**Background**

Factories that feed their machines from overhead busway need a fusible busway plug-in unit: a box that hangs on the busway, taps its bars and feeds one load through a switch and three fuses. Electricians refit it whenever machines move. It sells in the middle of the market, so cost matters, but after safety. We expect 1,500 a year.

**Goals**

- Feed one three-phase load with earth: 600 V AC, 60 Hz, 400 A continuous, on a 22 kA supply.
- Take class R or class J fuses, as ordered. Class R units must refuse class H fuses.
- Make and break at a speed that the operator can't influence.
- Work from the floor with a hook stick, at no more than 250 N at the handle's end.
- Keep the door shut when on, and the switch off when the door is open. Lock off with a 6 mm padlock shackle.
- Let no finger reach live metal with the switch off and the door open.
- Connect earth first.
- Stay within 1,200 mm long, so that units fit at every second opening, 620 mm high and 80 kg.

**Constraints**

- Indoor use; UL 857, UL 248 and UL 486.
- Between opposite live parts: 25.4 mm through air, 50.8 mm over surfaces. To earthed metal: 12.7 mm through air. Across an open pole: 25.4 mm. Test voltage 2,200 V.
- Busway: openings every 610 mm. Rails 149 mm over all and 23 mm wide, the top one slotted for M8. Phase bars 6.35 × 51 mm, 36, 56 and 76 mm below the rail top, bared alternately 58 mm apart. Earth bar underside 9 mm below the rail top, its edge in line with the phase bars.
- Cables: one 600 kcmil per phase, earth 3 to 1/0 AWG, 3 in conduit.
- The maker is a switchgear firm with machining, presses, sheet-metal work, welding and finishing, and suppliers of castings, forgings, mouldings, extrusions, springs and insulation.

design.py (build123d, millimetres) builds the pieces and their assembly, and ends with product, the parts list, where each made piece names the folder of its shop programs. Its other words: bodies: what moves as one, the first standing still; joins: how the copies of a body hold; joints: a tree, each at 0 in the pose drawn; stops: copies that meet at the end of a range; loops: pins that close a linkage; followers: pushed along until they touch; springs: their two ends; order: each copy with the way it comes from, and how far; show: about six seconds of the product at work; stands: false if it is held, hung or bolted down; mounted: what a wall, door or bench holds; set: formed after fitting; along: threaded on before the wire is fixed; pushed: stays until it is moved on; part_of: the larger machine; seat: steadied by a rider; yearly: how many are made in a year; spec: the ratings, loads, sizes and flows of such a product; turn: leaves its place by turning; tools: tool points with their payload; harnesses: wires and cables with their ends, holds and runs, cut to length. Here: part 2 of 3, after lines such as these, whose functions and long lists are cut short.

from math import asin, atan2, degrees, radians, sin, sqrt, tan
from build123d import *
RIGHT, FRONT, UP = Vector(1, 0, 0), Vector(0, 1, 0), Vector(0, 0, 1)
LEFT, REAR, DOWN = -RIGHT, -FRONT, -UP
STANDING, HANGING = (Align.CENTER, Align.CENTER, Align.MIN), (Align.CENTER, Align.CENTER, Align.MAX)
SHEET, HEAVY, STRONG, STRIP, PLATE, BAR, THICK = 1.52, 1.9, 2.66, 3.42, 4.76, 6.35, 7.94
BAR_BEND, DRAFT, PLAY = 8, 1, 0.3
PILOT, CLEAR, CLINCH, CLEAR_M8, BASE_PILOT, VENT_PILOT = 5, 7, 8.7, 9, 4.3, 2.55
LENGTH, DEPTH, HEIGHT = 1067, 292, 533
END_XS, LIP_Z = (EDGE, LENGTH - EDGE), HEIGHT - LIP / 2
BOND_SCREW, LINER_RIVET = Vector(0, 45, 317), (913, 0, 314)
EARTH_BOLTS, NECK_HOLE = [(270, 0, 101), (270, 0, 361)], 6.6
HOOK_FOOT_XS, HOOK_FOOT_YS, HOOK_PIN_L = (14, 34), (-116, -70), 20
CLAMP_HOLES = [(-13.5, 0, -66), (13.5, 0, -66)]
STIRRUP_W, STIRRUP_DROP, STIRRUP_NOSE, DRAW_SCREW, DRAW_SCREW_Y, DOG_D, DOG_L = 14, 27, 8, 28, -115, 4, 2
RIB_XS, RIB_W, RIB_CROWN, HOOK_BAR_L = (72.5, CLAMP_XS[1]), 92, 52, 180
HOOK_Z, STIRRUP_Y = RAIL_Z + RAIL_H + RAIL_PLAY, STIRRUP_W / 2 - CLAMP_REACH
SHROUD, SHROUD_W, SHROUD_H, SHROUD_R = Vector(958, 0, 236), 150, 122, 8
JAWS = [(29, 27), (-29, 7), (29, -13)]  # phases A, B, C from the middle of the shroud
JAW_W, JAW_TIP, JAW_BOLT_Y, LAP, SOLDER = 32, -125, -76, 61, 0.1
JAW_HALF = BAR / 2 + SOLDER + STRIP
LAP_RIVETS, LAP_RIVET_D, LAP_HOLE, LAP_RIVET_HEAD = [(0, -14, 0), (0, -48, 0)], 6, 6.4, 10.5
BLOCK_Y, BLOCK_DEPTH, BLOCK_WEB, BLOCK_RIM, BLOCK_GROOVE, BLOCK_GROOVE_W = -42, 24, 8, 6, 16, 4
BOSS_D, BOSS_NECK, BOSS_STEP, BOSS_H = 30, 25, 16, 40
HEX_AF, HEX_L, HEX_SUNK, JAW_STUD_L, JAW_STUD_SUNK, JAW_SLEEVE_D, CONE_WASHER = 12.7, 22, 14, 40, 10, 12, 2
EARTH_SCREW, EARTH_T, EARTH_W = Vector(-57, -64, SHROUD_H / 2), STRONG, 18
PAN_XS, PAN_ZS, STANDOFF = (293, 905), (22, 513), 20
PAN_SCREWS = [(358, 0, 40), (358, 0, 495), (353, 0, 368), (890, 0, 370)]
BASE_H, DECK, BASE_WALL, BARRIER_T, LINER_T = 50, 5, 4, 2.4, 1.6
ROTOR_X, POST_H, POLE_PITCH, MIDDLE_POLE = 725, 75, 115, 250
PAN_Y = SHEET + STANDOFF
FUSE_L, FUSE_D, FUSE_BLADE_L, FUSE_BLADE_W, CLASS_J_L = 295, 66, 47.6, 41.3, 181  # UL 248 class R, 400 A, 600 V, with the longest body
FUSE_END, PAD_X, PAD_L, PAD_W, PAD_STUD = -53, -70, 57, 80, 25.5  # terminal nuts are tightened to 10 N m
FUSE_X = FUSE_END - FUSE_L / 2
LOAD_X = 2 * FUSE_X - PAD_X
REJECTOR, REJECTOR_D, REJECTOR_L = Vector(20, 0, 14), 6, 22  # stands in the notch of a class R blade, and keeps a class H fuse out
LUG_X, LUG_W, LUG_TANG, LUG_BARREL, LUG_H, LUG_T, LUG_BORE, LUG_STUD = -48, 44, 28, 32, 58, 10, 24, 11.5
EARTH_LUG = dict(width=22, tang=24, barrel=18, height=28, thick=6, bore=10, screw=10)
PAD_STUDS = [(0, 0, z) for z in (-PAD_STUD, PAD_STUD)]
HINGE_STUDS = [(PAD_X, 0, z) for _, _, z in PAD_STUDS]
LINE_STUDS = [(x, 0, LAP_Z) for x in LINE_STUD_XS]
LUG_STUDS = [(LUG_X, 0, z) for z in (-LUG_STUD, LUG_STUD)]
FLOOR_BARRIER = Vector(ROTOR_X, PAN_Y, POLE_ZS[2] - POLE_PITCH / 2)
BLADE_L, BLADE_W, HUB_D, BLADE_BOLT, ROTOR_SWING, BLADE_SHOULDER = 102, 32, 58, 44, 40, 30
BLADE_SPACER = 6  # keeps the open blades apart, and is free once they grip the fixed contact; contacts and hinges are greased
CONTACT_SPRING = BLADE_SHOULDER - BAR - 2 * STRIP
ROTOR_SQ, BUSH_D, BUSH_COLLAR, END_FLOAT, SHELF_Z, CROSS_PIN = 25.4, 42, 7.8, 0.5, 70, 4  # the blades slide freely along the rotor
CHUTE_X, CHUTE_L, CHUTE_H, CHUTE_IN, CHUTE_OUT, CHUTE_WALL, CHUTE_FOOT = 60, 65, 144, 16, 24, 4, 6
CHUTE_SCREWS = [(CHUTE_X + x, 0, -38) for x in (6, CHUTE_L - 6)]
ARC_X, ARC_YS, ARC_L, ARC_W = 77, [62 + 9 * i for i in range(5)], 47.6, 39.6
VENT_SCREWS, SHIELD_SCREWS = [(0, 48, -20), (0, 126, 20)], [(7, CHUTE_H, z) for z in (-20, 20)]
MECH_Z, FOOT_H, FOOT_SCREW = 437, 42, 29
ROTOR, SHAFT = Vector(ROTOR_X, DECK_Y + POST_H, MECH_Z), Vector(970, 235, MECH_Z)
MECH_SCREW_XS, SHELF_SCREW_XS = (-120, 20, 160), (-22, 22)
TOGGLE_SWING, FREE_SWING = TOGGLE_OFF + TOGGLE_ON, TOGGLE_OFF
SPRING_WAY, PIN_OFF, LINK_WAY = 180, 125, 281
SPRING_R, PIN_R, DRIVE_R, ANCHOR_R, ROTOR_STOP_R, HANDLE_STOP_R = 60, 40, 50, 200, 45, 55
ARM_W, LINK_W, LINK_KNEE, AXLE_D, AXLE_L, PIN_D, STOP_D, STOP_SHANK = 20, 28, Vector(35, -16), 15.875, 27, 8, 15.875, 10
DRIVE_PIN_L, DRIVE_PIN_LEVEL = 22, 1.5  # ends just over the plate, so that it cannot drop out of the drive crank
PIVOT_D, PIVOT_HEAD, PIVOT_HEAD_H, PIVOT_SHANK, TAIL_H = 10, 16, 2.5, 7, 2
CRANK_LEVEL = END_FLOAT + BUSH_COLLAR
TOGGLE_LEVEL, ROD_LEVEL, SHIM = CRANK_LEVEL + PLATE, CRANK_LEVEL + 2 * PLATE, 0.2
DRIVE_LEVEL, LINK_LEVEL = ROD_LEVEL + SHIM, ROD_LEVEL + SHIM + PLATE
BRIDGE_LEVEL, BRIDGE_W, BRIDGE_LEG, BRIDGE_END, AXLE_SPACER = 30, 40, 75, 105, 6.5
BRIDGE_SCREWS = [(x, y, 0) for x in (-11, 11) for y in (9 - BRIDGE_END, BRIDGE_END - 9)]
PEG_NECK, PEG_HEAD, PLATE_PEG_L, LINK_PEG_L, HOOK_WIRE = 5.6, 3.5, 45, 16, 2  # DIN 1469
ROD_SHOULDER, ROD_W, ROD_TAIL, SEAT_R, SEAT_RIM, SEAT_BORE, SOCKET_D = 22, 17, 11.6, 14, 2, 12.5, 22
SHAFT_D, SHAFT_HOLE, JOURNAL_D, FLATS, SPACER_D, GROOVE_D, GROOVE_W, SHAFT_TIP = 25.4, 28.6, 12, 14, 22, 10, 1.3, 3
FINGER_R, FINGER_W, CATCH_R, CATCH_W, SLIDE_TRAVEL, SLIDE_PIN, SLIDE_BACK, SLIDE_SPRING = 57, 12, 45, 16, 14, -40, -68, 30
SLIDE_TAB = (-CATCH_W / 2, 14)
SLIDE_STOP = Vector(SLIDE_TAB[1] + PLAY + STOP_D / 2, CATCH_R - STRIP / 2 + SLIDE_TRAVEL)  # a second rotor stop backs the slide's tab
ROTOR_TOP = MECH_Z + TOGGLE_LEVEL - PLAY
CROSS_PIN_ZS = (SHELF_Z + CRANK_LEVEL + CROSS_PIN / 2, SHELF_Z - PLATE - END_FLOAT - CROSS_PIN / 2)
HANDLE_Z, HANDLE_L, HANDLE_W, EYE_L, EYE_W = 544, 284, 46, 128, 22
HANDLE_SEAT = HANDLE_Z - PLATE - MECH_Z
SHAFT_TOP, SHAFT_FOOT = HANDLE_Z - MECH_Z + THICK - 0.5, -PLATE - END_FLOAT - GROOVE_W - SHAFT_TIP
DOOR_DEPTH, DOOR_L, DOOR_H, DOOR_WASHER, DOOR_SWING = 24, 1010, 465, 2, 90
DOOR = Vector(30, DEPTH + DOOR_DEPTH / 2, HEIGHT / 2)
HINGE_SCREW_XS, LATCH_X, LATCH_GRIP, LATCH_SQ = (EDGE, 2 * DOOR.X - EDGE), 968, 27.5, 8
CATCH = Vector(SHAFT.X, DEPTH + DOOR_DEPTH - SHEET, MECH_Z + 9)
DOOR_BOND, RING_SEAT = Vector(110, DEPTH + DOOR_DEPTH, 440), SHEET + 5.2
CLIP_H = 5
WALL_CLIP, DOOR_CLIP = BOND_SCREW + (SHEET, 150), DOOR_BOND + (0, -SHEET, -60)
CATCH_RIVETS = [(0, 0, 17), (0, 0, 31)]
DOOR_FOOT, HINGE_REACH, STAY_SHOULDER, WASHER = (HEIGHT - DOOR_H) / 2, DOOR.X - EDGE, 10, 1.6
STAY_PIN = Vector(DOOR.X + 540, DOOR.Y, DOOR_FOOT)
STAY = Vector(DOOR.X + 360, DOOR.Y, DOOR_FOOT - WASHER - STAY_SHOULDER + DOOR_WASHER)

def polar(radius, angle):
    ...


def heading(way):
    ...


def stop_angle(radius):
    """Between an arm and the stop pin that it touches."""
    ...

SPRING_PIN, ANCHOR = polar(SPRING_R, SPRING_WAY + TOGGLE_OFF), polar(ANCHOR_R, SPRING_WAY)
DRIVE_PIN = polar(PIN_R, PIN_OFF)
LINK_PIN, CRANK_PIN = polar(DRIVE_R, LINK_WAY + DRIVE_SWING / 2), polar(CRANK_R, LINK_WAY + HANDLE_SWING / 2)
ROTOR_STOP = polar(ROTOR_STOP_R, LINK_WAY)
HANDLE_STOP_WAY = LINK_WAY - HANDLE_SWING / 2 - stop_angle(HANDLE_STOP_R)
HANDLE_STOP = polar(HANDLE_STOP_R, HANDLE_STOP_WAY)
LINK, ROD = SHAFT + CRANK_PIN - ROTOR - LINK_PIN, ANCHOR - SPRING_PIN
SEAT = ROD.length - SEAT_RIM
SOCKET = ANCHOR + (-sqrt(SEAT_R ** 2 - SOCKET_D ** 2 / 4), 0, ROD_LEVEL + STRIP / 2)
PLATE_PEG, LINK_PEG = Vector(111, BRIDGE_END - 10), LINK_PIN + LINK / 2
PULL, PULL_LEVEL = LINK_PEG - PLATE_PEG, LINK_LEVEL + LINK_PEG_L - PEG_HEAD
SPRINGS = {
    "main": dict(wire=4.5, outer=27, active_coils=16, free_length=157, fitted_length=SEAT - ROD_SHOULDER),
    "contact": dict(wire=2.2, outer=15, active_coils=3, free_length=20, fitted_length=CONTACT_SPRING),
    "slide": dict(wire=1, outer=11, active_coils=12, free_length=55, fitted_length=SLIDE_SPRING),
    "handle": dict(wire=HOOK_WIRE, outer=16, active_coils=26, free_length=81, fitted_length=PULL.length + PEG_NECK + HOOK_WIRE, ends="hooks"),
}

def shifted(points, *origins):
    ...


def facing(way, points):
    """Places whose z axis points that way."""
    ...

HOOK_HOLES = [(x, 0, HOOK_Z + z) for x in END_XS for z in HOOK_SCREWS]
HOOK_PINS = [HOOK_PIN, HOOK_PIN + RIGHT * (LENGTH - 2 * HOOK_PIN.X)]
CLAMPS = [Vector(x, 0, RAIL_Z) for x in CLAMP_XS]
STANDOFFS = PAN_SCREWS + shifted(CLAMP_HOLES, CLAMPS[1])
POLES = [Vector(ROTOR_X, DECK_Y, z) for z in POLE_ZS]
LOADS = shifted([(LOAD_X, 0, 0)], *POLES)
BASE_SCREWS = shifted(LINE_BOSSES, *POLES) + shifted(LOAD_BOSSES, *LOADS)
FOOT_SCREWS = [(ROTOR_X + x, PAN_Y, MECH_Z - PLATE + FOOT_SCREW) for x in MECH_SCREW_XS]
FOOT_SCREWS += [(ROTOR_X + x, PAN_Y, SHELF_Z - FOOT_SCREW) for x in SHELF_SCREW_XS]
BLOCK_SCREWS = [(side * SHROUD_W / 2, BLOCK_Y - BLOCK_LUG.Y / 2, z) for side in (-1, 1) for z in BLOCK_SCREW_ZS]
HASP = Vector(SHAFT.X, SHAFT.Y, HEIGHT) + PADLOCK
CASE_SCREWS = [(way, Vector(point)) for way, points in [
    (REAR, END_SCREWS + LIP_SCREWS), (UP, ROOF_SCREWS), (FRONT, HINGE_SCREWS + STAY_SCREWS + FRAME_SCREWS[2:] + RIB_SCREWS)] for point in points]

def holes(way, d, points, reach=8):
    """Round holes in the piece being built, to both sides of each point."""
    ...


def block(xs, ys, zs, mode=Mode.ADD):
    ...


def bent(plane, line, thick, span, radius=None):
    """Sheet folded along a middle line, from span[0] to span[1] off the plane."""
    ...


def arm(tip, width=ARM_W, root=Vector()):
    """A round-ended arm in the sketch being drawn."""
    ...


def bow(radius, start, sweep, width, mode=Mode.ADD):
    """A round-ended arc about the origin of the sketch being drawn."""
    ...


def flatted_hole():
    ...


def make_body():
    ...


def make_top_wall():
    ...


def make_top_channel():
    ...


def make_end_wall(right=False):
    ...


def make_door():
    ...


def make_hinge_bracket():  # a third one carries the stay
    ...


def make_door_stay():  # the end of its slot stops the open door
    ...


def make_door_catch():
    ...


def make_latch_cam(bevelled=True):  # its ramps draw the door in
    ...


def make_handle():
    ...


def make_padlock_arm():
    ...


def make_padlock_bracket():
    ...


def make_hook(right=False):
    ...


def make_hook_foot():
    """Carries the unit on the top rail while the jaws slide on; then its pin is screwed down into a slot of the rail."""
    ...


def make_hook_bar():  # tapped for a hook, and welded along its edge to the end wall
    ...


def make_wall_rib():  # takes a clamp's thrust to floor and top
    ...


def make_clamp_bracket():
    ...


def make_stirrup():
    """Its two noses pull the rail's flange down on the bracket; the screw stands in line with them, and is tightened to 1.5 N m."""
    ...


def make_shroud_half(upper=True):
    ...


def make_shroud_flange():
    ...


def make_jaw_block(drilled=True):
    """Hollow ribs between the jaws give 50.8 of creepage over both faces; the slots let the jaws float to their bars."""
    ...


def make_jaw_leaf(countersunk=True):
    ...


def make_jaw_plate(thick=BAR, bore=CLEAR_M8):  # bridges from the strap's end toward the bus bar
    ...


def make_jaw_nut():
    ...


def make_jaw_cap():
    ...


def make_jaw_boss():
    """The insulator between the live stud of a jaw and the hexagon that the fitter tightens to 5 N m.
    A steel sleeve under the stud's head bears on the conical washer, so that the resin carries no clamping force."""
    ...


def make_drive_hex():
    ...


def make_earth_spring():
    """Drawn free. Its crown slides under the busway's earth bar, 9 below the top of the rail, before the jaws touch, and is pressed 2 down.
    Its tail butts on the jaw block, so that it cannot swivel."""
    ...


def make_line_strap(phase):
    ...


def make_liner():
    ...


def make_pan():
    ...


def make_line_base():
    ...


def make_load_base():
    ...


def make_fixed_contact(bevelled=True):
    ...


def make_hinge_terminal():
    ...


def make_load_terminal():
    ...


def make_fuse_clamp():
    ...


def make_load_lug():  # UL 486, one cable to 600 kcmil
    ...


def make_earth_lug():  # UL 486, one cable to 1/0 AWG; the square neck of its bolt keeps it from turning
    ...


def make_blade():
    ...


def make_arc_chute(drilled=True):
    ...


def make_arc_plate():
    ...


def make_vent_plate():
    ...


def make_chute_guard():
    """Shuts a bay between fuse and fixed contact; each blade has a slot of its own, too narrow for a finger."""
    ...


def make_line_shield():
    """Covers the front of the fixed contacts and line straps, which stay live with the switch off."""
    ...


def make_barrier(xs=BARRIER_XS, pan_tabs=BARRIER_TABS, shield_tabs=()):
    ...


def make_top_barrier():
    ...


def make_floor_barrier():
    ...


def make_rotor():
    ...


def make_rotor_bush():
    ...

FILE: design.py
def make_rotor_bracket():
    foot = PAN_Y + PLATE / 2 - ROTOR.Y
    with BuildPart() as bracket:
        add(bent(Plane.YZ, [(foot, -FOOT_H), (foot, -PLATE / 2), (33, -PLATE / 2)], PLATE, (-34, 34)))
        fillet(bracket.edges().filter_by(Axis.Z).group_by(Axis.Y)[-1], 20)
        holes(UP, BUSH_D, [(0, 0, 0)])
        holes(FRONT, CLEAR, [(x, foot, -FOOT_SCREW) for x in SHELF_SCREW_XS])
    return bracket.part


def make_mechanism_plate():
    foot, shaft = PAN_Y + PLATE / 2 - ROTOR.Y, SHAFT - ROTOR
    left, right, root = SOCKET.X + 2 * PLATE, PAN_XS[1] - ROTOR_X, foot + 30
    with BuildPart() as plate:
        add(bent(Plane.YZ, [(foot, FOOT_H - PLATE), (foot, -PLATE / 2), (root, -PLATE / 2)], PLATE, (left, right)))
        with BuildSketch() as outline:
            Polygon((left, root), (right, root), (shaft.X + 38, -45), (shaft.X + 38, shaft.Y + 72), (shaft.X - 25, shaft.Y + 72),
                    (160, BRIDGE_END), (-30, BRIDGE_END), (-70, 35), (left, 35), align=None)
            fillet(outline.vertices().filter_by(lambda corner: corner.X > left + 1 and corner.Y > root + 1), 10)
            with Locations(shaft + (0, SLIDE_BACK - SLIDE_SPRING)):  # window for the slide's spring
                Rectangle(11.5, SLIDE_SPRING + SLIDE_TRAVEL + 2, align=(Align.CENTER, Align.MIN), mode=Mode.SUBTRACT)
        extrude(amount=PLATE, dir=DOWN)
        add(bent(Plane.XZ, [(left, -PLATE / 2), (SOCKET.X - PLATE / 2, -PLATE / 2), (SOCKET.X - PLATE / 2, 2 * SOCKET.Z)], PLATE, (-35, 35)))
        holes(UP, PIN_D, [PLATE_PEG])
        holes(LEFT, SOCKET_D, [SOCKET])
        holes(UP, 6, BRIDGE_SCREWS)
        holes(UP, BUSH_D, [(0, 0, 0)])
        holes(UP, JOURNAL_D + 0.2, [shaft])
        holes(UP, PIVOT_SHANK + 0.1, [shaft + (0, SLIDE_PIN)])
        holes(UP, STOP_SHANK + 0.1, [ROTOR_STOP, shaft + HANDLE_STOP, shaft + SLIDE_STOP])
        holes(FRONT, CLEAR, [(x, foot, FOOT_SCREW - PLATE) for x in MECH_SCREW_XS])
    return plate.part


def make_bridge():
    """Carries the axle of toggle and drive crank, so that the main spring does not load the rotor's bush."""
    foot, top = PLATE / 2, BRIDGE_LEVEL + PLATE / 2
    with BuildPart() as bridge:
        line = [(-BRIDGE_END, foot), (-BRIDGE_LEG, foot), (-BRIDGE_LEG, top), (BRIDGE_LEG, top), (BRIDGE_LEG, foot), (BRIDGE_END, foot)]
        add(bent(Plane.YZ, line, PLATE, (-BRIDGE_W / 2, BRIDGE_W / 2)))
        holes(UP, AXLE_D + 0.1, [(0, 0, top)])
        holes(UP, CLEAR, BRIDGE_SCREWS)
    return bridge.part


def make_axle():
    with BuildPart() as axle:
        Cylinder(AXLE_D / 2, AXLE_L, align=STANDING)
    return axle.part


def make_rotor_crank():
    """The toggle's pin takes it along from dead centre on closing, and strikes it 15 degrees past dead centre on opening; two horns meet the stop pin."""
    free, touch = TOGGLE_SWING - ROTOR_SWING, stop_angle(ROTOR_STOP_R)
    with BuildPart() as crank:
        with BuildSketch():
            Circle(PIN_R - 8)
            bow(PIN_R, PIN_OFF - free, free, 24)
            arm(polar(ROTOR_STOP_R, LINK_WAY - touch))
            arm(polar(ROTOR_STOP_R, LINK_WAY + touch + ROTOR_SWING))
            bow(PIN_R, PIN_OFF - free + 1, free - 2, PIN_D + 2, Mode.SUBTRACT)
            Rectangle(ROTOR_SQ + 0.25, ROTOR_SQ + 0.25, rotation=ROTOR_SWING / 2, mode=Mode.SUBTRACT)
        extrude(amount=PLATE)
    return crank.part


def make_toggle():
    with BuildPart() as toggle:
        with BuildSketch():
            Circle(ARM_W)
            arm(SPRING_PIN)
            arm(DRIVE_PIN)
        extrude(amount=PLATE)
        holes(UP, AXLE_D + 0.2, [(0, 0, 0)])
        holes(UP, PIVOT_SHANK + 0.1, [SPRING_PIN])
        holes(UP, PIN_D, [DRIVE_PIN])
    return toggle.part


def make_drive_crank():
    """Its slot pushes the toggle to dead centre, and lets it fly the whole way from there, however the handle is held."""
    with BuildPart() as crank:
        with BuildSketch():
            Circle(PIN_R - 8)
            bow(PIN_R, PIN_OFF, FREE_SWING, 24)
            arm(LINK_PIN)
            bow(PIN_R, PIN_OFF, FREE_SWING, PIN_D + 2 * PLAY, Mode.SUBTRACT)
        extrude(amount=PLATE)
        holes(UP, AXLE_D + 0.2, [(0, 0, 0)])
        holes(UP, PIVOT_SHANK + 0.1, [LINK_PIN])
    return crank.part


def make_handle_crank():
    """Its curved finger passes in front of the door's catch within the handle's first 8 degrees; the finger's deep heel bears a hand that forces the interlock."""
    spoke, heel, tip = HANDLE_STOP_WAY - stop_angle(HANDLE_STOP_R), 140, 106
    inside = FINGER_R - FINGER_W / 2
    with BuildPart() as crank:
        with BuildSketch() as outline:
            Circle(28)
            arm(CRANK_PIN)
            arm(polar(inside + ARM_W / 2, spoke))
            bow(FINGER_R, tip, heel - tip, FINGER_W)
            bow(inside + ARM_W / 2, heel, spoke - heel, ARM_W)
            fillet(outline.vertices().sort_by_distance(polar(inside, spoke - 10))[0], 4)
            add(flatted_hole(), mode=Mode.SUBTRACT)
        extrude(amount=PLATE)
        holes(UP, PIVOT_SHANK + 0.1, [CRANK_PIN])
    return crank.part


def make_link():
    """Cranked to pass the axle; the handle spring pulls on a peg in its middle."""
    end = RIGHT * LINK.length
    with BuildPart() as link:
        with BuildSketch():
            arm(LINK_KNEE, LINK_W)
            arm(LINK_KNEE, LINK_W, end)
            with Locations(end / 2):
                Circle(PIN_D + 2)
        extrude(amount=STRIP)
        holes(UP, PIVOT_D + 0.2, [(0, 0, 0), end])
        holes(UP, PIN_D, [end / 2])
    return link.part


def make_guide_rod():
    with BuildPart() as rod:
        with BuildSketch():
            Circle(SEAT_R - 1)
            Rectangle(ROD_SHOULDER, 2 * (SEAT_R - 1), align=(Align.MIN, Align.CENTER))
            arm(RIGHT * (ANCHOR_R - SPRING_R - 18), ROD_W)
            arm(RIGHT * (ROD.length + 18), ROD_TAIL)
        extrude(amount=STRIP)
        holes(UP, PIVOT_D + 0.2, [(0, 0, 0)])
        holes(UP, 3.5, [(ROD.length + SEAT_R - 1, 0, 0)])  # a fitter's pin cages spring and seat until the bridge is on
    return rod.part


def make_spring_seat():
    """A half ball that rocks in the hole of the plate's tab while the guide rod slides through it."""
    with BuildPart() as seat:
        Sphere(SEAT_R)
        split(bisect_by=Plane.XY)
        Cylinder(SEAT_R, SEAT_RIM, align=HANGING)
        Hole(SEAT_BORE / 2)
    return seat.part


def make_interlock_slide():
    """With the door open its tab springs into the way of the handle crank's finger."""
    tab = CATCH_R - STRIP / 2
    with BuildPart() as slide:
        with BuildSketch():
            with Locations((0, SLIDE_BACK)):
                RectangleRounded(36, 22 - SLIDE_BACK, 4, align=(Align.CENTER, Align.MIN))
                RectangleRounded(7, 2 * (SLIDE_SPRING + SLIDE_TRAVEL + 10), 2)
            for y, d in ((0, SPACER_D + PLAY), (SLIDE_PIN, PIVOT_D + PLAY)):
                with Locations((0, y - SLIDE_TRAVEL / 2)):
                    SlotOverall(SLIDE_TRAVEL + d - PLAY, d, rotation=90, mode=Mode.SUBTRACT)
        extrude(amount=STRIP)
        add(bent(Plane.YZ, [(20, STRIP / 2), (tab, STRIP / 2), (tab, LINK_LEVEL + 2)], STRIP, SLIDE_TAB))
    return slide.part


def make_handle_shaft():
    with BuildPart() as shaft:
        with Locations((0, 0, DRIVE_LEVEL + PLAY)):
            Cylinder(SHAFT_D / 2, SHAFT_TOP - DRIVE_LEVEL - PLAY, align=STANDING)
            Cylinder(JOURNAL_D / 2, DRIVE_LEVEL + PLAY - SHAFT_FOOT, align=HANGING)
        chamfer(shaft.edges().sort_by(Axis.Z)[0], 0.8)
        with BuildSketch(Plane.XY.offset(SHAFT_FOOT + SHAFT_TIP)):  # groove for DIN 6799 10
            Circle(JOURNAL_D)
            Circle(GROOVE_D / 2, mode=Mode.SUBTRACT)
        extrude(amount=GROOVE_W, mode=Mode.SUBTRACT)
        for zs in ((DRIVE_LEVEL, LINK_LEVEL), (HANDLE_SEAT, SHAFT_TOP)):
            for side in (-1, 1):
                block((-SHAFT_D, SHAFT_D), (side * FLATS / 2, side * SHAFT_D), zs, Mode.SUBTRACT)
        holes(UP, 8, [(0, 0, SHAFT_TOP)], reach=18)
    return shaft.part


def make_pin(steps, shank, riveted=True):
    """A shouldered pin that stands on a plate and is riveted over behind it. Steps: diameter and top of each."""
    with BuildPart() as pin:
        for (d, top), bottom in zip(steps, [0] + [top for _, top in steps]):
            with Locations((0, 0, bottom)):
                Cylinder(d / 2, top - bottom, align=STANDING)
        Cylinder(shank / 2, PLATE, align=HANGING)
        with Locations((0, 0, -PLATE)):
            Cylinder(*((0.75 * shank, TAIL_H) if riveted else (shank / 2, 2.25 * TAIL_H)), align=HANGING)
    return pin.part


def make_pivot_pin(riveted=True):
    return make_pin([(PIVOT_D, STRIP + PLAY), (PIVOT_HEAD, STRIP + PLAY + PIVOT_HEAD_H)], PIVOT_SHANK, riveted)


def make_rotor_stop(riveted=True):
    return make_pin([(STOP_D, ROD_LEVEL - TAIL_H - 1)], STOP_SHANK, riveted)


def make_handle_stop(riveted=True):
    return make_pin([(STOP_D, LINK_LEVEL - 1)], STOP_SHANK, riveted)


def make_spring(name):  # the room that the fitted coil fills
    size = SPRINGS[name]
    return make_ring(size["outer"] - 2 * size["wire"], size["outer"], size["fitted_length"])


def make_handle_spring():  # the room that its coils and hooks fill
    outer, length = (SPRINGS["handle"][size] for size in ("outer", "fitted_length"))
    hook = outer - HOOK_WIRE
    with BuildPart() as spring:
        with Locations((0, 0, hook - HOOK_WIRE / 2)):
            add(make_ring(hook - HOOK_WIRE, outer, length - 2 * hook + HOOK_WIRE))
        with BuildSketch(Plane.XZ), Locations((0, length / 2)):
            SlotOverall(length, outer - PLAY, rotation=90)
            SlotOverall(length - HOOK_WIRE, hook - HOOK_WIRE, rotation=90, mode=Mode.SUBTRACT)
        extrude(amount=HOOK_WIRE / 2, both=True)
    return spring.part


# Bought parts

def turned(*profile):
    """A round part from radii and heights, closed along its axis."""
    with BuildPart() as part:
        with BuildSketch(Plane.XZ):
            Polygon((0, profile[0][1]), *profile, (0, profile[-1][1]), align=None)
        revolve(axis=Axis.Z)
    return part.part


def make_ring(bore, outside, height):
    with BuildPart() as ring:
        Cylinder(outside / 2, height, align=STANDING)
        Hole(bore / 2)
    return ring.part


def make_jaw_sleeve():
    return make_ring(8.2, JAW_SLEEVE_D, JAW_STUD_SUNK)


def make_tapping_screw(d, length):
    return turned((0.1 * d, -length), (d / 2, 0.8 * d - length), (d / 2, 0), (0.95 * d, 0), (0.95 * d, 0.48 * d), (0.63 * d, 0.83 * d))


def make_pan_screw(d, length):
    return turned((d / 2, -length), (d / 2, 0), (d, 0), (d, 0.35 * d), (0.6 * d, 0.77 * d))


def make_rivet(grip):
    return turned((1.5, -grip - 2.4), (3.5, -grip), (2, -grip), (2, 0), (3.5, 0), (1.5, 2.4))


def make_lap_rivet():
    shank, head = LAP_RIVET_D / 2, LAP_RIVET_HEAD / 2
    neck = JAW_HALF - head + shank
    return turned((head, -JAW_HALF), (shank, -neck), (shank, neck), (head, JAW_HALF))


def make_peg(length):
    """From the middle of its neck."""
    pin, neck, half = PIN_D / 2, PEG_NECK / 2, (HOOK_WIRE + PLAY) / 2
    return turned((pin, PEG_HEAD - length), (pin, -half), (neck, -half), (neck, half), (pin, half), (pin, PEG_HEAD))


def make_shoulder_screw(d, length, thread, thread_l, head, head_h):
    return turned((thread / 2, -length - thread_l), (thread / 2, -length), (d / 2, -length), (d / 2, 0), (head / 2, 0), (head / 2, head_h))


ACROSS_FLATS = {6: 10, 8: 13, 22: 27}


def make_bolt(d, length):
    with BuildPart() as bolt:
        with BuildSketch():
            RegularPolygon(ACROSS_FLATS[d] / 2, 6, major_radius=False)
        extrude(amount={6: 4, 8: 5.3}[d])
        Cylinder(d / 2, length, align=HANGING)
    return bolt.part


def make_clamp_screw():
    with BuildPart() as screw:
        add(make_bolt(6, DRAW_SCREW))
        Cylinder(DOG_D / 2, DRAW_SCREW + DOG_L, align=HANGING)
    return screw.part


def make_flange_bolt():
    with BuildPart() as bolt:
        add(turned((4, -35), (4, 0), (9, 0), (9, 1.2), (6.5, 2.7)))
        add(Pos(0, 0, 2.7) * make_bolt(8, 2))
    return bolt.part


def make_nut(d, insert=0):
    height = {6: 5.2, 8: 6.8, 22: 5}[d]
    with BuildPart() as nut:
        with BuildSketch():
            RegularPolygon(ACROSS_FLATS[d] / 2, 6, major_radius=False)
        extrude(amount=height)
        Cylinder(0.44 * ACROSS_FLATS[d], height + insert, align=STANDING)
        Hole(d / 2)
    return nut.part


def make_earth_bolt():
    with BuildPart() as bolt:
        add(turned((3, -20), (3, 0), (8.2, 0), (8.2, 0.8), (5.5, 2.4), (2, 3.2)))
        Box(6.3, 6.3, 4, align=HANGING)
    return bolt.part


def make_shaft_bush():
    seat = SHAFT_HOLE / 2
    with BuildPart() as bush:
        add(turned((seat - 0.3, -8), (seat + 0.4, -SHEET - 0.2), (seat, -SHEET - 0.2), (seat, 0), (seat + 3, 0), (seat + 3, 2)))
        Hole(SHAFT_D / 2 + 0.15)
    return bush.part


def make_cable_clip():
    with BuildPart() as clip:
        Box(19, 19, 2, align=STANDING)
        Box(10, 8, CLIP_H + 4, align=STANDING)
        holes(RIGHT, 4.7, [(0, 0, CLIP_H)])
    return clip.part


def make_fuse():
    body = FUSE_L - 2 * FUSE_BLADE_L
    with BuildPart() as fuse:
        Box(FUSE_L, BAR, FUSE_BLADE_W)
        Cylinder(FUSE_D / 2 - 1, body, rotation=(0, 90, 0))
        with GridLocations(body - 28, 0, 2, 1):
            Cylinder(FUSE_D / 2, 28, rotation=(0, 90, 0))
        with BuildSketch(Plane.XZ), Locations((LOAD_X + REJECTOR.X - FUSE_X, FUSE_BLADE_W / 2)):  # class R notch
            SlotCenterToCenter(FUSE_BLADE_W - 2 * REJECTOR.Z, 7.1, rotation=90)
        extrude(amount=BAR, both=True, mode=Mode.SUBTRACT)
    return fuse.part


def make_latch_housing():
    with BuildPart() as housing:
        Cylinder(11, LATCH_GRIP - PLAY, align=HANGING)
        Box(20, 20, 2 * LATCH_GRIP, mode=Mode.INTERSECT)
        Cylinder(14, 4, align=STANDING)
        Hole(6.05)
    return housing.part


def make_latch_knob():
    with BuildPart() as knob:
        add(turned((6, -LATCH_GRIP), (6, 4), (11, 4), (11, 8)))
        block((-22, 22), (-3, 3), (8, 26))
        Box(LATCH_SQ, LATCH_SQ, LATCH_GRIP + 3, align=HANGING)
        holes(UP, 6, [(0, 0, -LATCH_GRIP)], reach=12)
    return knob.part


def placed(piece, points, way=UP):
    return [place * piece for place in facing(way, points)]


def raised(points, y):
    return shifted(points, FRONT * y)


JAW_ROOTS = [SHROUD + (x, 0, z) for x, z in JAWS]
ROD_PLACE = Pos(ROTOR + SPRING_PIN + UP * ROD_LEVEL) * Rot(Z=heading(ROD))
MAIN_SPRING = [(ROD_PLACE * Pos(x, 0, STRIP / 2)).position for x in (ROD_SHOULDER, SEAT)]
SLIDE_SPRING_ENDS = [SHAFT + (0, y, STRIP / 2) for y in (SLIDE_BACK - SLIDE_SPRING, SLIDE_BACK)]
PEGS = shifted([PLATE_PEG, LINK_PEG], ROTOR + UP * PULL_LEVEL)
HANDLE_SPRING = [peg + PULL.normalized() * side * (PEG_NECK + HOOK_WIRE) / 2 for peg, side in zip(PEGS, (-1, 1))]
PIVOTS = [SHAFT + (0, SLIDE_PIN), ROD_PLACE.position, ROTOR + LINK_PIN + UP * LINK_LEVEL, SHAFT + CRANK_PIN + UP * LINK_LEVEL]
LATCH = DOOR + (LATCH_X, DOOR_DEPTH / 2)

if __name__ == "__main__":
    jaws = [Pos(root) * Rot(Y=turn) for root, turn in zip(JAW_ROOTS, (0, 0, 180))]
    bosses = [jaw * Pos(0, JAW_BOLT_Y, JAW_HALF + BAR + CONE_WASHER) for jaw in jaws]
    blades = [Pos(pole + FRONT * POST_H) * Rot(Z=ROTOR_SWING / 2) for pole in POLES]
    blade_tops = [place * Pos(BLADE_BOLT, 0, BAR / 2 + STRIP) for place in blades]
    hinges = [Pos(DOOR) * Rot(Y=turn) * Pos(0, 0, -DOOR_H / 2 - DOOR_WASHER) for turn in (0, 180)] + [Pos(STAY)]
    stay_screw = Pos(STAY_PIN + DOWN * (WASHER + STAY_SHOULDER))
    bonds = facing(LEFT, [BOND_SCREW]) + facing(FRONT, [DOOR_BOND])
    rotor_axis = Pos(ROTOR.X, ROTOR.Y) * Rot(Z=ROTOR_SWING / 2)
    latch = Plane(LATCH, x_dir=RIGHT, z_dir=FRONT).location
    fuse_studs = shifted(HINGE_STUDS, *POLES) + shifted(PAD_STUDS, *LOADS)
    line_studs, lug_studs = shifted(LINE_STUDS, *POLES), shifted(LUG_STUDS, *LOADS)
    joints = raised(fuse_studs, 3 * BAR) + raised(line_studs, 2 * BAR) + raised(lug_studs, BAR + LUG_T)
    chutes = shifted(POLES, RIGHT * CHUTE_X)
    vents, vent_screw = shifted(chutes, RIGHT * CHUTE_L), make_tapping_screw(2.9, 9.5)
    case_screw, base_screw, machine_screw = make_tapping_screw(6.3, 13), make_tapping_screw(4.8, 16), make_pan_screw(6, 12)
    clinch_nut = turned((CLINCH / 2, -0.9), (CLINCH / 2, 0), (5.5, 0), (5.5, 4)) - Cylinder(3, 10)
    leaf, blade, cone_washer = make_jaw_leaf(), make_blade(), make_ring(8.4, 18, CONE_WASHER)

    assembly = Compound(children=[
        Location() * make_body(),  # Body-1
        Location() * make_end_wall(),  # Left wall-1
        Pos(LENGTH, 0, 0) * make_end_wall(right=True),  # Right wall-1
        Location() * make_top_wall(),  # Top wall-1
        Location() * make_top_channel(),  # Top channel-1
        *[Plane(point, z_dir=way).location * case_screw for way, point in CASE_SCREWS],  # Case screw
        *placed(make_wall_rib(), [(x, SHEET, 0) for x in RIB_XS]),  # Wall rib
        *placed(make_hook_bar(), [(x, 2 * SHEET, HOOK_Z) for x in END_XS]),  # Hook bar
        *placed(make_pan_screw(6, 16), raised(HOOK_HOLES, -PLATE), REAR),  # Hook screw
        Pos(0, 0, HOOK_Z) * make_hook(),  # Left hook-1
        Pos(LENGTH, 0, HOOK_Z) * make_hook(right=True),  # Right hook-1
        *placed(make_hook_foot(), HOOK_PINS),  # Hook foot
        *placed(turned((4, -HOOK_PIN_L), (4, 0)), shifted(HOOK_PINS, UP * BAR)),  # Hook pin
        *placed(make_clamp_bracket(), CLAMPS),  # Clamp bracket
        *placed(make_stirrup(), raised(CLAMPS, STIRRUP_Y)),  # Stirrup
        *placed(make_clamp_screw(), shifted([(0, DRAW_SCREW_Y, -STRONG - DRAW_SCREW)], *CLAMPS), DOWN),  # Clamp screw
        *placed(machine_screw, raised(shifted(CLAMP_HOLES, *CLAMPS), -STRONG) + PAN_SCREWS, REAR),  # Machine screw
        *placed(machine_screw, raised(FOOT_SCREWS, PLATE), FRONT),  # Machine screw
        *placed(machine_screw, shifted(BRIDGE_SCREWS, ROTOR + UP * PLATE)),  # Machine screw
        *placed(clinch_nut, raised(shifted(CLAMP_HOLES, CLAMPS[0]), SHEET), FRONT),  # Clinch nut
        *placed(clinch_nut, raised(FOOT_SCREWS, -HEAVY), REAR),  # Clinch nut
        Pos(SHROUD) * make_shroud_half(),  # Upper shroud-1
        Pos(SHROUD) * make_shroud_half(upper=False),  # Lower shroud-1
        Pos(SHROUD) * make_shroud_flange(),  # Shroud flange-1
        Pos(SHROUD + FRONT * BLOCK_Y) * make_jaw_block(),  # Jaw block-1
        *[Plane(SHROUD + point, z_dir=RIGHT * point[0]).location * make_tapping_screw(6.3, 16) for point in BLOCK_SCREWS],  # Block screw
        Pos(JAW_ROOTS[0]) * make_line_strap(0),  # Line strap A-1
        Pos(JAW_ROOTS[1]) * make_line_strap(1),  # Line strap B-1
        Pos(JAW_ROOTS[2]) * make_line_strap(2),  # Line strap C-1
        *[Pos(root) * Rot(Y=turn) * Pos(0, 0, BAR / 2 + SOLDER) * leaf for root in JAW_ROOTS for turn in (0, 180)],  # Jaw leaf
        *placed(make_lap_rivet(), shifted(LAP_RIVETS, *JAW_ROOTS)),  # Lap rivet
        *[jaw * Pos(0, JAW_BOLT_Y, -JAW_HALF - THICK) * make_jaw_nut() for jaw in jaws],  # Jaw nut
        *[jaw * Pos(0, JAW_BOLT_Y, JAW_HALF) * make_jaw_plate() for jaw in jaws],  # Jaw plate
        *[jaw * Pos(0, BLOCK_Y, 0) * make_jaw_cap() for jaw in jaws],  # Jaw cap
        *[boss * make_jaw_boss() for boss in bosses],  # Jaw boss
        *[boss * Pos(0, 0, JAW_STUD_SUNK) * make_bolt(8, JAW_STUD_L) for boss in bosses],  # Jaw stud
        *[boss * make_jaw_sleeve() for boss in bosses],  # Jaw sleeve
        *[boss * Pos(0, 0, BOSS_H - HEX_SUNK) * make_drive_hex() for boss in bosses],  # Drive hex
        Pos(SHROUD + EARTH_SCREW + DOWN * HEAVY) * make_earth_spring(),  # Earth spring-1
        Pos(SHROUD + EARTH_SCREW) * make_pan_screw(6, 16),  # Earth screw-1
        *placed(make_nut(6, 1.8), [SHROUD + EARTH_SCREW + DOWN * (HEAVY + EARTH_T)], DOWN),  # Earth nut
        *placed(make_earth_lug(), raised(EARTH_BOLTS, SHEET)),  # Earth lug
        *placed(make_earth_bolt(), EARTH_BOLTS, REAR),  # Earth bolt
        *placed(make_ring(6.4, 18, WASHER), raised(EARTH_BOLTS, SHEET + EARTH_LUG["thick"]), FRONT),  # Lug washer
        *placed(make_nut(6, 1.8), raised(EARTH_BOLTS, SHEET + EARTH_LUG["thick"] + WASHER), FRONT),  # Lock nut
        *placed(turned((5, -16), (5, 0)), shifted(EARTH_BOLTS, (-21, SHEET + EARTH_LUG["height"] + 2, 0)), FRONT),  # Earth set screw
        Pos(SHROUD + FRONT * SHEET) * make_liner(),  # Liner-1
        *placed(make_rivet(SHEET + LINER_T), [LINER_RIVET], REAR),  # Liner rivet
        Location() * make_pan(),  # Pan-1
        *placed(make_ring(6, CLINCH, STANDOFF), raised(STANDOFFS, PAN_Y), REAR),  # Standoff
        *placed(make_line_base(), POLES),  # Line base
        *placed(make_load_base(), LOADS),  # Load base
        *placed(base_screw, raised(BASE_SCREWS, -HEAVY), REAR),  # Base screw
        *placed(base_screw, raised(shifted(CHUTE_SCREWS, *POLES), CHUTE_FOOT), FRONT),  # Base screw
        *placed(make_fixed_contact(), POLES),  # Fixed contact
        *placed(make_hinge_terminal(), POLES),  # Hinge terminal
        *placed(make_load_terminal(), LOADS),  # Load terminal
        *placed(make_ring(3.6, REJECTOR_D, REJECTOR_L), shifted([REJECTOR], *LOADS), FRONT),  # Rejection pin
        *placed(make_fuse(), shifted([(FUSE_X, 1.5 * BAR, 0)], *POLES)),  # Fuse
        *placed(make_fuse_clamp(), shifted([(PAD_X, 2 * BAR, 0), (LOAD_X, 2 * BAR, 0)], *POLES)),  # Fuse clamp
        *placed(make_load_lug(), shifted([(LUG_X, BAR, 0)], *LOADS)),  # Load lug
        *placed(turned((10, -25), (10, 0)), shifted([(LUG_X - (LUG_TANG + LUG_BARREL) / 2, BAR + LUG_H, 0)], *LOADS), FRONT),  # Lug set screw
        *placed(make_flange_bolt(), raised(fuse_studs + line_studs + lug_studs, -DECK), REAR),  # Terminal bolt
        *placed(cone_washer, joints, FRONT),  # Conical washer
        *[boss * Pos(0, 0, -CONE_WASHER) * cone_washer for boss in bosses],  # Conical washer
        *placed(make_nut(8), raised(joints, CONE_WASHER), FRONT),  # Terminal nut
        *[place * Pos(0, 0, z) * blade for place in blades for z in (BAR / 2, -BAR / 2 - STRIP)],  # Switch blade
        *[top * Pos(0, 0, -BAR - 2 * STRIP) * Rot(X=180) * make_shoulder_screw(8, BLADE_SHOULDER, 6, 11, 13, 5.5) for top in blade_tops],  # Blade bolt
        *[place * Pos(BLADE_BOLT, 0, -BLADE_SPACER / 2) * make_ring(8.2, 14, BLADE_SPACER) for place in blades],  # Blade spacer
        *[top * make_spring("contact") for top in blade_tops],  # Contact spring
        *[top * Pos(0, 0, CONTACT_SPRING) * make_ring(6.4, 18, WASHER) for top in blade_tops],  # Blade washer
        *[top * Pos(0, 0, CONTACT_SPRING + WASHER) * make_nut(6, 1.8) for top in blade_tops],  # Blade nut
        *placed(make_arc_chute(), chutes),  # Arc chute
        *placed(make_arc_plate(), shifted([(ARC_X, y, 0) for y in ARC_YS], *POLES)),  # Arc plate
        *placed(make_vent_plate(), vents),  # Vent plate
        *placed(vent_screw, shifted(shifted(VENT_SCREWS, RIGHT * LINER_T), *vents), RIGHT),  # Vent screw
        Pos(POLES[1] + FRONT * CHUTE_H) * make_line_shield(),  # Line shield-1
        *placed(vent_screw, raised(shifted(SHIELD_SCREWS, *chutes), BARRIER_T), FRONT),  # Vent screw
        *placed(make_chute_guard(), chutes),  # Chute guard
        *placed(vent_screw, shifted(shifted(VENT_SCREWS, LEFT * BARRIER_T), *chutes), LEFT),  # Vent screw
        Pos(FLOOR_BARRIER) * make_floor_barrier(),  # Floor barrier-1
        *placed(make_barrier(), [FLOOR_BARRIER + UP * n * POLE_PITCH for n in (1, 2)]),  # Barrier
        Pos(FLOOR_BARRIER + UP * 3 * POLE_PITCH) * make_top_barrier(),  # Top barrier-1
        rotor_axis * Pos(0, 0, ROTOR_TOP) * make_rotor(),  # Rotor-1
        *[rotor_axis * Pos(0, 0, z + END_FLOAT) * make_rotor_bush() for z in (SHELF_Z, MECH_Z)],  # Rotor bush
        *[rotor_axis * Pos(-25, 0, z) * Rot(Y=90) * make_ring(2.4, CROSS_PIN, 50) for z in CROSS_PIN_ZS],  # Cross pin
        Pos(ROTOR.X, ROTOR.Y, SHELF_Z) * make_rotor_bracket(),  # Rotor bracket-1
        Pos(ROTOR) * make_mechanism_plate(),  # Mechanism plate-1
        Pos(ROTOR + UP * CRANK_LEVEL) * make_rotor_crank(),  # Rotor crank-1
        Pos(ROTOR + UP * TOGGLE_LEVEL) * make_toggle(),  # Toggle-1
        Pos(ROTOR + DRIVE_PIN + UP * DRIVE_PIN_LEVEL) * make_ring(4, PIN_D, DRIVE_PIN_L),  # Drive pin-1
        Pos(ROTOR + UP * ROD_LEVEL) * make_ring(16, SPACER_D, SHIM),  # Shim washer-1
        Pos(ROTOR + UP * DRIVE_LEVEL) * make_drive_crank(),  # Drive crank-1
        Pos(ROTOR + UP * (BRIDGE_LEVEL - AXLE_SPACER)) * make_ring(16.2, SPACER_D, AXLE_SPACER),  # Axle spacer-1
        Pos(ROTOR + UP * (TOGGLE_LEVEL + PLAY)) * make_axle(),  # Axle-1
        Pos(ROTOR) * make_bridge(),  # Bridge-1
        Pos(PIVOTS[2]) * Rot(Z=heading(LINK)) * make_link(),  # Link-1
        Pos(PEGS[0]) * make_peg(PLATE_PEG_L),  # Plate peg-1
        Pos(PEGS[1]) * make_peg(LINK_PEG_L),  # Link peg-1
        Plane(HANDLE_SPRING[0], x_dir=UP.cross(PULL), z_dir=PULL).location * make_handle_spring(),  # Handle spring-1
        Pos(SHAFT + UP * DRIVE_LEVEL) * make_handle_crank(),  # Handle crank-1
        ROD_PLACE * make_guide_rod(),  # Guide rod-1
        ROD_PLACE * Pos(ROD.length, 0, STRIP / 2) * Rot(Y=90) * make_spring_seat(),  # Spring seat-1
        *placed(make_spring("main"), MAIN_SPRING[:1], ROD),  # Main spring
        *placed(make_pivot_pin(), PIVOTS),  # Pivot pin
        *placed(make_rotor_stop(), [ROTOR + ROTOR_STOP, SHAFT + SLIDE_STOP]),  # Rotor stop
        Pos(SHAFT + HANDLE_STOP) * make_handle_stop(),  # Handle stop-1
        Pos(SHAFT) * make_interlock_slide(),  # Interlock slide-1
        *placed(make_spring("slide"), SLIDE_SPRING_ENDS[:1], FRONT),  # Slide spring
        Pos(SHAFT) * make_handle_shaft(),  # Handle shaft-1
        Pos(SHAFT) * make_ring(JOURNAL_D + PLAY, SPACER_D, DRIVE_LEVEL),  # Spacer-1
        Pos(SHAFT + UP * (SHAFT_FOOT + SHAFT_TIP)) * make_ring(GROOVE_D, 20, 1.2),  # Shaft clip-1
        Pos(SHAFT.X, SHAFT.Y, HEIGHT) * make_shaft_bush(),  # Shaft bush-1
        Pos(SHAFT.X, SHAFT.Y, HANDLE_Z) * make_handle(),  # Handle-1
        Pos(SHAFT.X, SHAFT.Y, HANDLE_Z + THICK) * turned((4, -12), (4, 0), (9, 0), (9, 1.5), (7, 1.5), (3, 4.4)),  # Handle screw-1
        Pos(SHAFT + UP * HANDLE_SEAT) * make_padlock_arm(),  # Padlock arm-1
        Pos(HASP) * make_padlock_bracket(),  # Padlock bracket-1
        Pos(DOOR) * make_door(),  # Door-1
        *[hinge * make_hinge_bracket() for hinge in hinges],  # Hinge bracket
        *[hinge * make_ring(8.4, 16, DOOR_WASHER) for hinge in hinges[:2] + [stay_screw]],  # Hinge washer
        *[hinge * Pos(0, 0, 4) * make_shoulder_screw(8, 4, 6, 9, 13, 3.1) for hinge in hinges],  # Hinge screw
        *[hinge * Pos(0, 0, -HEAVY) * Rot(X=180) * make_nut(6, 0.8) for hinge in hinges],  # Hinge nut
        Pos(STAY) * make_door_stay(),  # Door stay-1
        stay_screw * Rot(X=180) * make_shoulder_screw(8, STAY_SHOULDER, 6, 11, 13, 5.5),  # Stay screw-1
        Pos(STAY_PIN + DOWN * WASHER) * make_ring(6.4, 18, WASHER),  # Stay washer-1
        Pos(STAY_PIN + UP * SHEET) * make_nut(6, 1.8),  # Lock nut
        *[bond * make_pan_screw(6, 16) for bond in bonds],  # Bond screw
        *[bond * Rot(X=180) * Pos(0, 0, z) * make_nut(6) for bond in bonds for z in (SHEET, RING_SEAT + 1)],  # Bond nut
        *[plane.location * make_cable_clip() for plane in (Plane(WALL_CLIP, FRONT, RIGHT), Plane(DOOR_CLIP, UP, REAR))],  # Cable clip
        Pos(CATCH) * make_door_catch(),  # Door catch-1
        *placed(make_rivet(SHEET + STRIP), shifted(CATCH_RIVETS, CATCH + FRONT * SHEET), FRONT),  # Catch rivet
        latch * make_latch_housing(),  # Latch housing-1
        latch * make_latch_knob(),  # Latch knob-1
        latch * Pos(0, 0, -SHEET) * Rot(X=180) * make_nut(22),  # Latch nut-1
        latch * Pos(0, 0, -LATCH_GRIP) * make_latch_cam(),  # Latch cam-1
        latch * Pos(0, 0, -LATCH_GRIP - STRIP) * Rot(X=180) * machine_screw,  # Cam screw-1
    ])


def copies(name, first, last):
    return [f"{name}-{n}" for n in range(first, last + 1)]


def put(names, way=None, travel=60):
    step = {"put": [names] if isinstance(names, str) else names}
    return step if way is None else step | {"from": way, "travel": travel}


def screw_in(points, right_end=False):
    """Steps for the case screws at these points, one for each side."""
    points = [point for point in map(Vector, points) if (abs(point.X - END_XS[1]) < 1) == right_end]
    steps = [put([f"Case screw-{n}" for n, (way, point) in enumerate(CASE_SCREWS, 1) if way == side and point in points], side, 25)
             for side in (REAR, UP, FRONT)]
    return [step for step in steps if step["put"]]


def group(name, *steps):
    return {"group": name, "steps": list(steps)}


def made(material, finish, *names):
    return {name: {"folder": name.lower().replace(" ", "_"), "material": material, "finish": finish} for name in names}


def thread(d, pitch, start, end, male=True):
    return {"threads": [{"male": male, "d": d, "pitch": pitch, "from": [0, 0, start], "to": [0, 0, end]}]}


def joint(name, at, axis=DOWN, on="frame", **more):
    return {"name": name, "type": "hinge", "on": on, "moves": name, "at": at, "axis": axis, **more}


GREY, YELLOW_ZINC, PHASES = "#8f989f paint", {"material": "bolt steel 23MnB4", "finish": "brass"}, (1, 2, 3)
STRAPS = [f"Line strap {letter}-1" for letter in "ABC"]
QUARTER_TURN = {"bought": "quarter-turn latch with wing knob and detent, grip 27.5", "material": "zinc", "finish": "chrome"}

product = {
    "name": "Fusible busway plug-in unit, 400 A, 600 V",
    "yearly": 1500,
    "pieces": {
        **made("steel DC01", GREY, "Body", "Left wall", "Right wall", "Top wall", "Top channel", "Wall rib", "Door", "Hinge bracket", "Upper shroud", "Lower shroud"),
        **made("mild steel S235", GREY, "Shroud flange", "Hook bar"),
        **made("structural steel S355", GREY, "Clamp bracket"),  # bent pieces of S355 are of the forming grade S355MC
        **made("steel DC01", "zinc steel", "Pan", "Arc plate"),
        **made("mild steel S235", "zinc steel", "Door catch", "Door stay", "Padlock bracket", "Rotor bracket", "Link", "Guide rod", "Bridge"),
        **made("structural steel S355", "zinc steel", "Left hook", "Right hook", "Hook foot", "Stirrup", "Jaw nut", "Jaw plate", "Handle", "Padlock arm", "Latch cam",
               "Mechanism plate", "Rotor crank", "Drive crank", "Handle crank", "Interlock slide", "Rotor stop", "Handle stop", "Axle"),
        **made("alloy steel 42CrMo4", "zinc steel", "Toggle"),
        **made("free-cutting steel 11SMnPb30", "zinc steel", "Handle shaft", "Drive hex", "Spring seat"),
        **made("cold-heading steel C10C", "zinc steel", "Pivot pin"),

        **made("spring steel", "zinc steel", "Main spring", "Contact spring", "Slide spring", "Handle spring"),
        **made("copper ETP", "silver", "Jaw leaf", "Fixed contact", "Hinge terminal", "Switch blade"),
        **made("copper ETP", "tin", "Load terminal", "Fuse clamp"),
        **made("copper ETP", "#7a3b22 plastic", "Line strap A", "Line strap B", "Line strap C"),
        **made("copper CuCr1Zr", "tin", "Earth spring"),
        **made("aluminium 6101-T6", "tin", "Load lug", "Earth lug"),
        **made("BMC", "#26282a plastic", "Jaw block", "Line base", "Load base", "Rotor bush"),
        **made("BMC", "#85888a plastic", "Arc chute"),
        **made("BMC", "#ebe8dc plastic", "Jaw cap"),
        **made("cast epoxy", "#ebe8dc plastic", "Jaw boss"),
        **made("GPO-3 laminate", "#a3362b plastic", "Barrier", "Top barrier", "Floor barrier", "Chute guard", "Liner", "Vent plate", "Line shield"),
        **made("G10 laminate", "#9db07c plastic", "Rotor"),
        "Fuse": {"bought": "cartridge fuse UL class RK5 400 A 600 V", "material": "copper", "finish": "#d8c9a0 paint", "grams": 1500},  # copper ends on a fibre tube
        "Case screw": {"bought": "TAPPING 6.3x13", **YELLOW_ZINC},  # in plain holes, without drawn collars
        "Machine screw": {"bought": "ISO7045 M6x12", **YELLOW_ZINC},
        "Hook screw": {"bought": "ISO7045 M6x16", **YELLOW_ZINC},
        "Block screw": {"bought": "TAPPING 6.3x16", **YELLOW_ZINC},
        "Base screw": {"bought": "TAPPING 4.8x16"},
        "Vent screw": {"bought": "TAPPING 2.9x9.5"},
        "Jaw stud": {"bought": "ISO4017 M8x40"},
        "Earth screw": {"bought": "ISO7045 M6x16"},
        "Lug set screw": {"bought": "ISO4026 M20x25"},
        "Earth set screw": {"bought": "ISO4026 M10x16"},
        "Bond screw": {"bought": "ISO7045 M6x16"},
        "Bond nut": {"bought": "ISO4032 M6"},
        "Earth nut": {"bought": "ISO7040 M6"},
        "Terminal nut": {"bought": "ISO4032 M8"},
        "Lock nut": {"bought": "ISO7040 M6"},
        "Blade nut": {"bought": "ISO7040 M6"},
        "Clinch nut": {"bought": "CLINCH M6"},
        "Standoff": {"bought": "STANDOFF M6x20"},
        **{name: {"bought": "large washer ISO 7093 for M6", "material": "steel DC01", "finish": "zinc steel"} for name in ("Blade washer", "Stay washer", "Lug washer")},
        "Blade spacer": {"bought": "brass spacer 8.2 x 14 x 6", "material": "brass C360", "finish": "brass"},
        "Jaw sleeve": {"bought": "steel spacer 8.2 x 12 x 10", "material": "free-cutting steel 11SMnPb30", "finish": "zinc steel"},
        "Axle spacer": {"bought": "nylon spacer 16.2 x 22 x 6.5", "material": "PA6", "finish": "white plastic"},
        "Hinge nut": {"bought": "low lock nut DIN 985 for M6", "material": "bolt steel 23MnB4", "finish": "zinc steel"} | thread(6, 1, 0, 6, male=False),
        "Lap rivet": {"bought": "countersunk copper rivet ISO 1051 6 x 18", "material": "copper", "finish": "copper", "set": True},
        "Rejection pin": {"bought": "slotted pin ISO 8752 6 x 22", "material": "spring steel", "finish": "zinc steel"},
        **{name: {"bought": f"grooved pin with neck DIN 1469 8 x {length}", "material": "free-cutting steel 11SMnPb30", "finish": "zinc steel"}
           for name, length in (("Plate peg", PLATE_PEG_L), ("Link peg", LINK_PEG_L))},
        "Shaft clip": {"bought": "DIN6799 10"},
        "Drive pin": {"bought": f"heavy coiled spring pin ISO 8748 8 x {DRIVE_PIN_L}", "material": "spring steel", "finish": "blackened steel"},
        "Liner rivet": {"bought": f"RIVET 4x{SHEET + LINER_T:g}"},
        "Catch rivet": {"bought": f"RIVET 4x{SHEET + STRIP:g}"},
        "Conical washer": {"bought": "conical spring washer DIN 6796 for M8", "material": "spring steel", "finish": "zinc steel"},  # drawn flat
        "Shim washer": {"bought": "shim washer DIN 988 16 x 22 x 0.2", "material": "spring steel", "finish": "steel"},
        "Hinge washer": {"bought": "bronze thrust washer 8.4 x 16 x 2", "material": "phosphor bronze", "finish": "bronze"},
        "Cross pin": {"bought": "slotted pin ISO 8752 4 x 50", "material": "spring steel", "finish": "blackened steel"},
        "Spacer": {"bought": "nylon spacer 12.3 x 22 x 18", "material": "PA6", "finish": "white plastic"},
        "Cable clip": {"bought": "self-adhesive nylon cable clip 19 x 19", "material": "PA6", "finish": "white plastic"},
        "Shaft bush": {"bought": "snap-in nylon bush for a 1 in shaft", "material": "PA6", "finish": "black plastic"},
        "Latch housing": QUARTER_TURN | thread(22, 1.5, -SHEET, -18),
        "Latch knob": QUARTER_TURN | thread(6, 1, -LATCH_GRIP - 3, 12 - LATCH_GRIP, male=False),
        "Latch nut": {"bought": "panel nut M22 x 1.5", "material": "zinc", "finish": "zinc steel"} | thread(22, 1.5, 0, 5, male=False),
        **{name: {"bought": bought, "material": "bolt steel 23MnB4", "finish": finish} | thread(d, pitch, -start, -end)
           for name, bought, finish, d, pitch, start, end in [
               ("Earth bolt", "cup head square neck bolt ISO 8677 M6 x 20", GREY, 6, 1, 4, 20),
               ("Clamp screw", "hexagon head screw with short dog point M6 x 30, thread lock patch", "zinc steel", 6, 1, 0, DRAW_SCREW),
               ("Hook pin", "socket set screw M8 x 20, thread lock patch", "blackened steel", 8, 1.25, 0, HOOK_PIN_L),
               ("Terminal bolt", "hexagon flange bolt M8 x 35, thread lock", "zinc steel", 8, 1.25, 0, 35),
               ("Blade bolt", "shoulder screw ISO 7379 8 x 30, M6", "zinc steel", 6, 1, BLADE_SHOULDER, BLADE_SHOULDER + 11),
               ("Hinge screw", "slotted shoulder screw DIN 923 M6 x 4", "zinc steel", 6, 1, 4, 13),
               ("Stay screw", "shoulder screw ISO 7379 8 x 10, M6", "zinc steel", 6, 1, STAY_SHOULDER, STAY_SHOULDER + 11),
               ("Cam screw", "pan head screw M6 x 12, thread lock", "zinc steel", 6, 1, 0, 12),
               ("Handle screw", "flanged button head screw M8 x 12, thread lock", "zinc steel", 8, 1.25, 0, 12)]},
    },
    "bodies": {
        "frame": ["Body-1"],
        "handle": ["Handle-1", "Padlock arm-1", "Handle screw-1", "Handle shaft-1", "Handle crank-1", "Shaft clip-1", "Pivot pin-4"],
        "link": ["Link-1", "Link peg-1"],
        "drive": ["Drive crank-1", "Pivot pin-3"],
        "toggle": ["Toggle-1", "Drive pin-1", "Pivot pin-2"],
        "seat": ["Spring seat-1"],
        "rod": ["Guide rod-1"],
        "rotor": ["Rotor-1", "Rotor crank-1", *copies("Rotor bush", 1, 2), *copies("Cross pin", 1, 2), *copies("Switch blade", 1, 6),
                  *[f"{name}-{n}" for name in ("Blade bolt", "Blade spacer", "Contact spring", "Blade washer", "Blade nut") for n in PHASES]],
        "interlock": ["Interlock slide-1"],
        "door": ["Door-1", "Door catch-1", "Latch housing-1", "Latch nut-1", "Bond screw-2", *copies("Bond nut", 3, 4), *copies("Catch rivet", 1, 2),
                 "Stay screw-1", "Stay washer-1", "Hinge washer-3", "Lock nut-3", "Cable clip-2"],
        "stay": ["Door stay-1"],
        **{f"jaw bolt {n}": [f"Jaw boss-{n}", f"Jaw stud-{n}", f"Jaw sleeve-{n}", f"Drive hex-{n}"] for n in PHASES},
        **{f"{name.lower()} {n}": [f"{name}-{n}"] for name in ("Stirrup", "Clamp screw", "Hook pin") for n in (1, 2)},
        "latch": ["Latch knob-1", "Latch cam-1", "Cam screw-1"],
    },
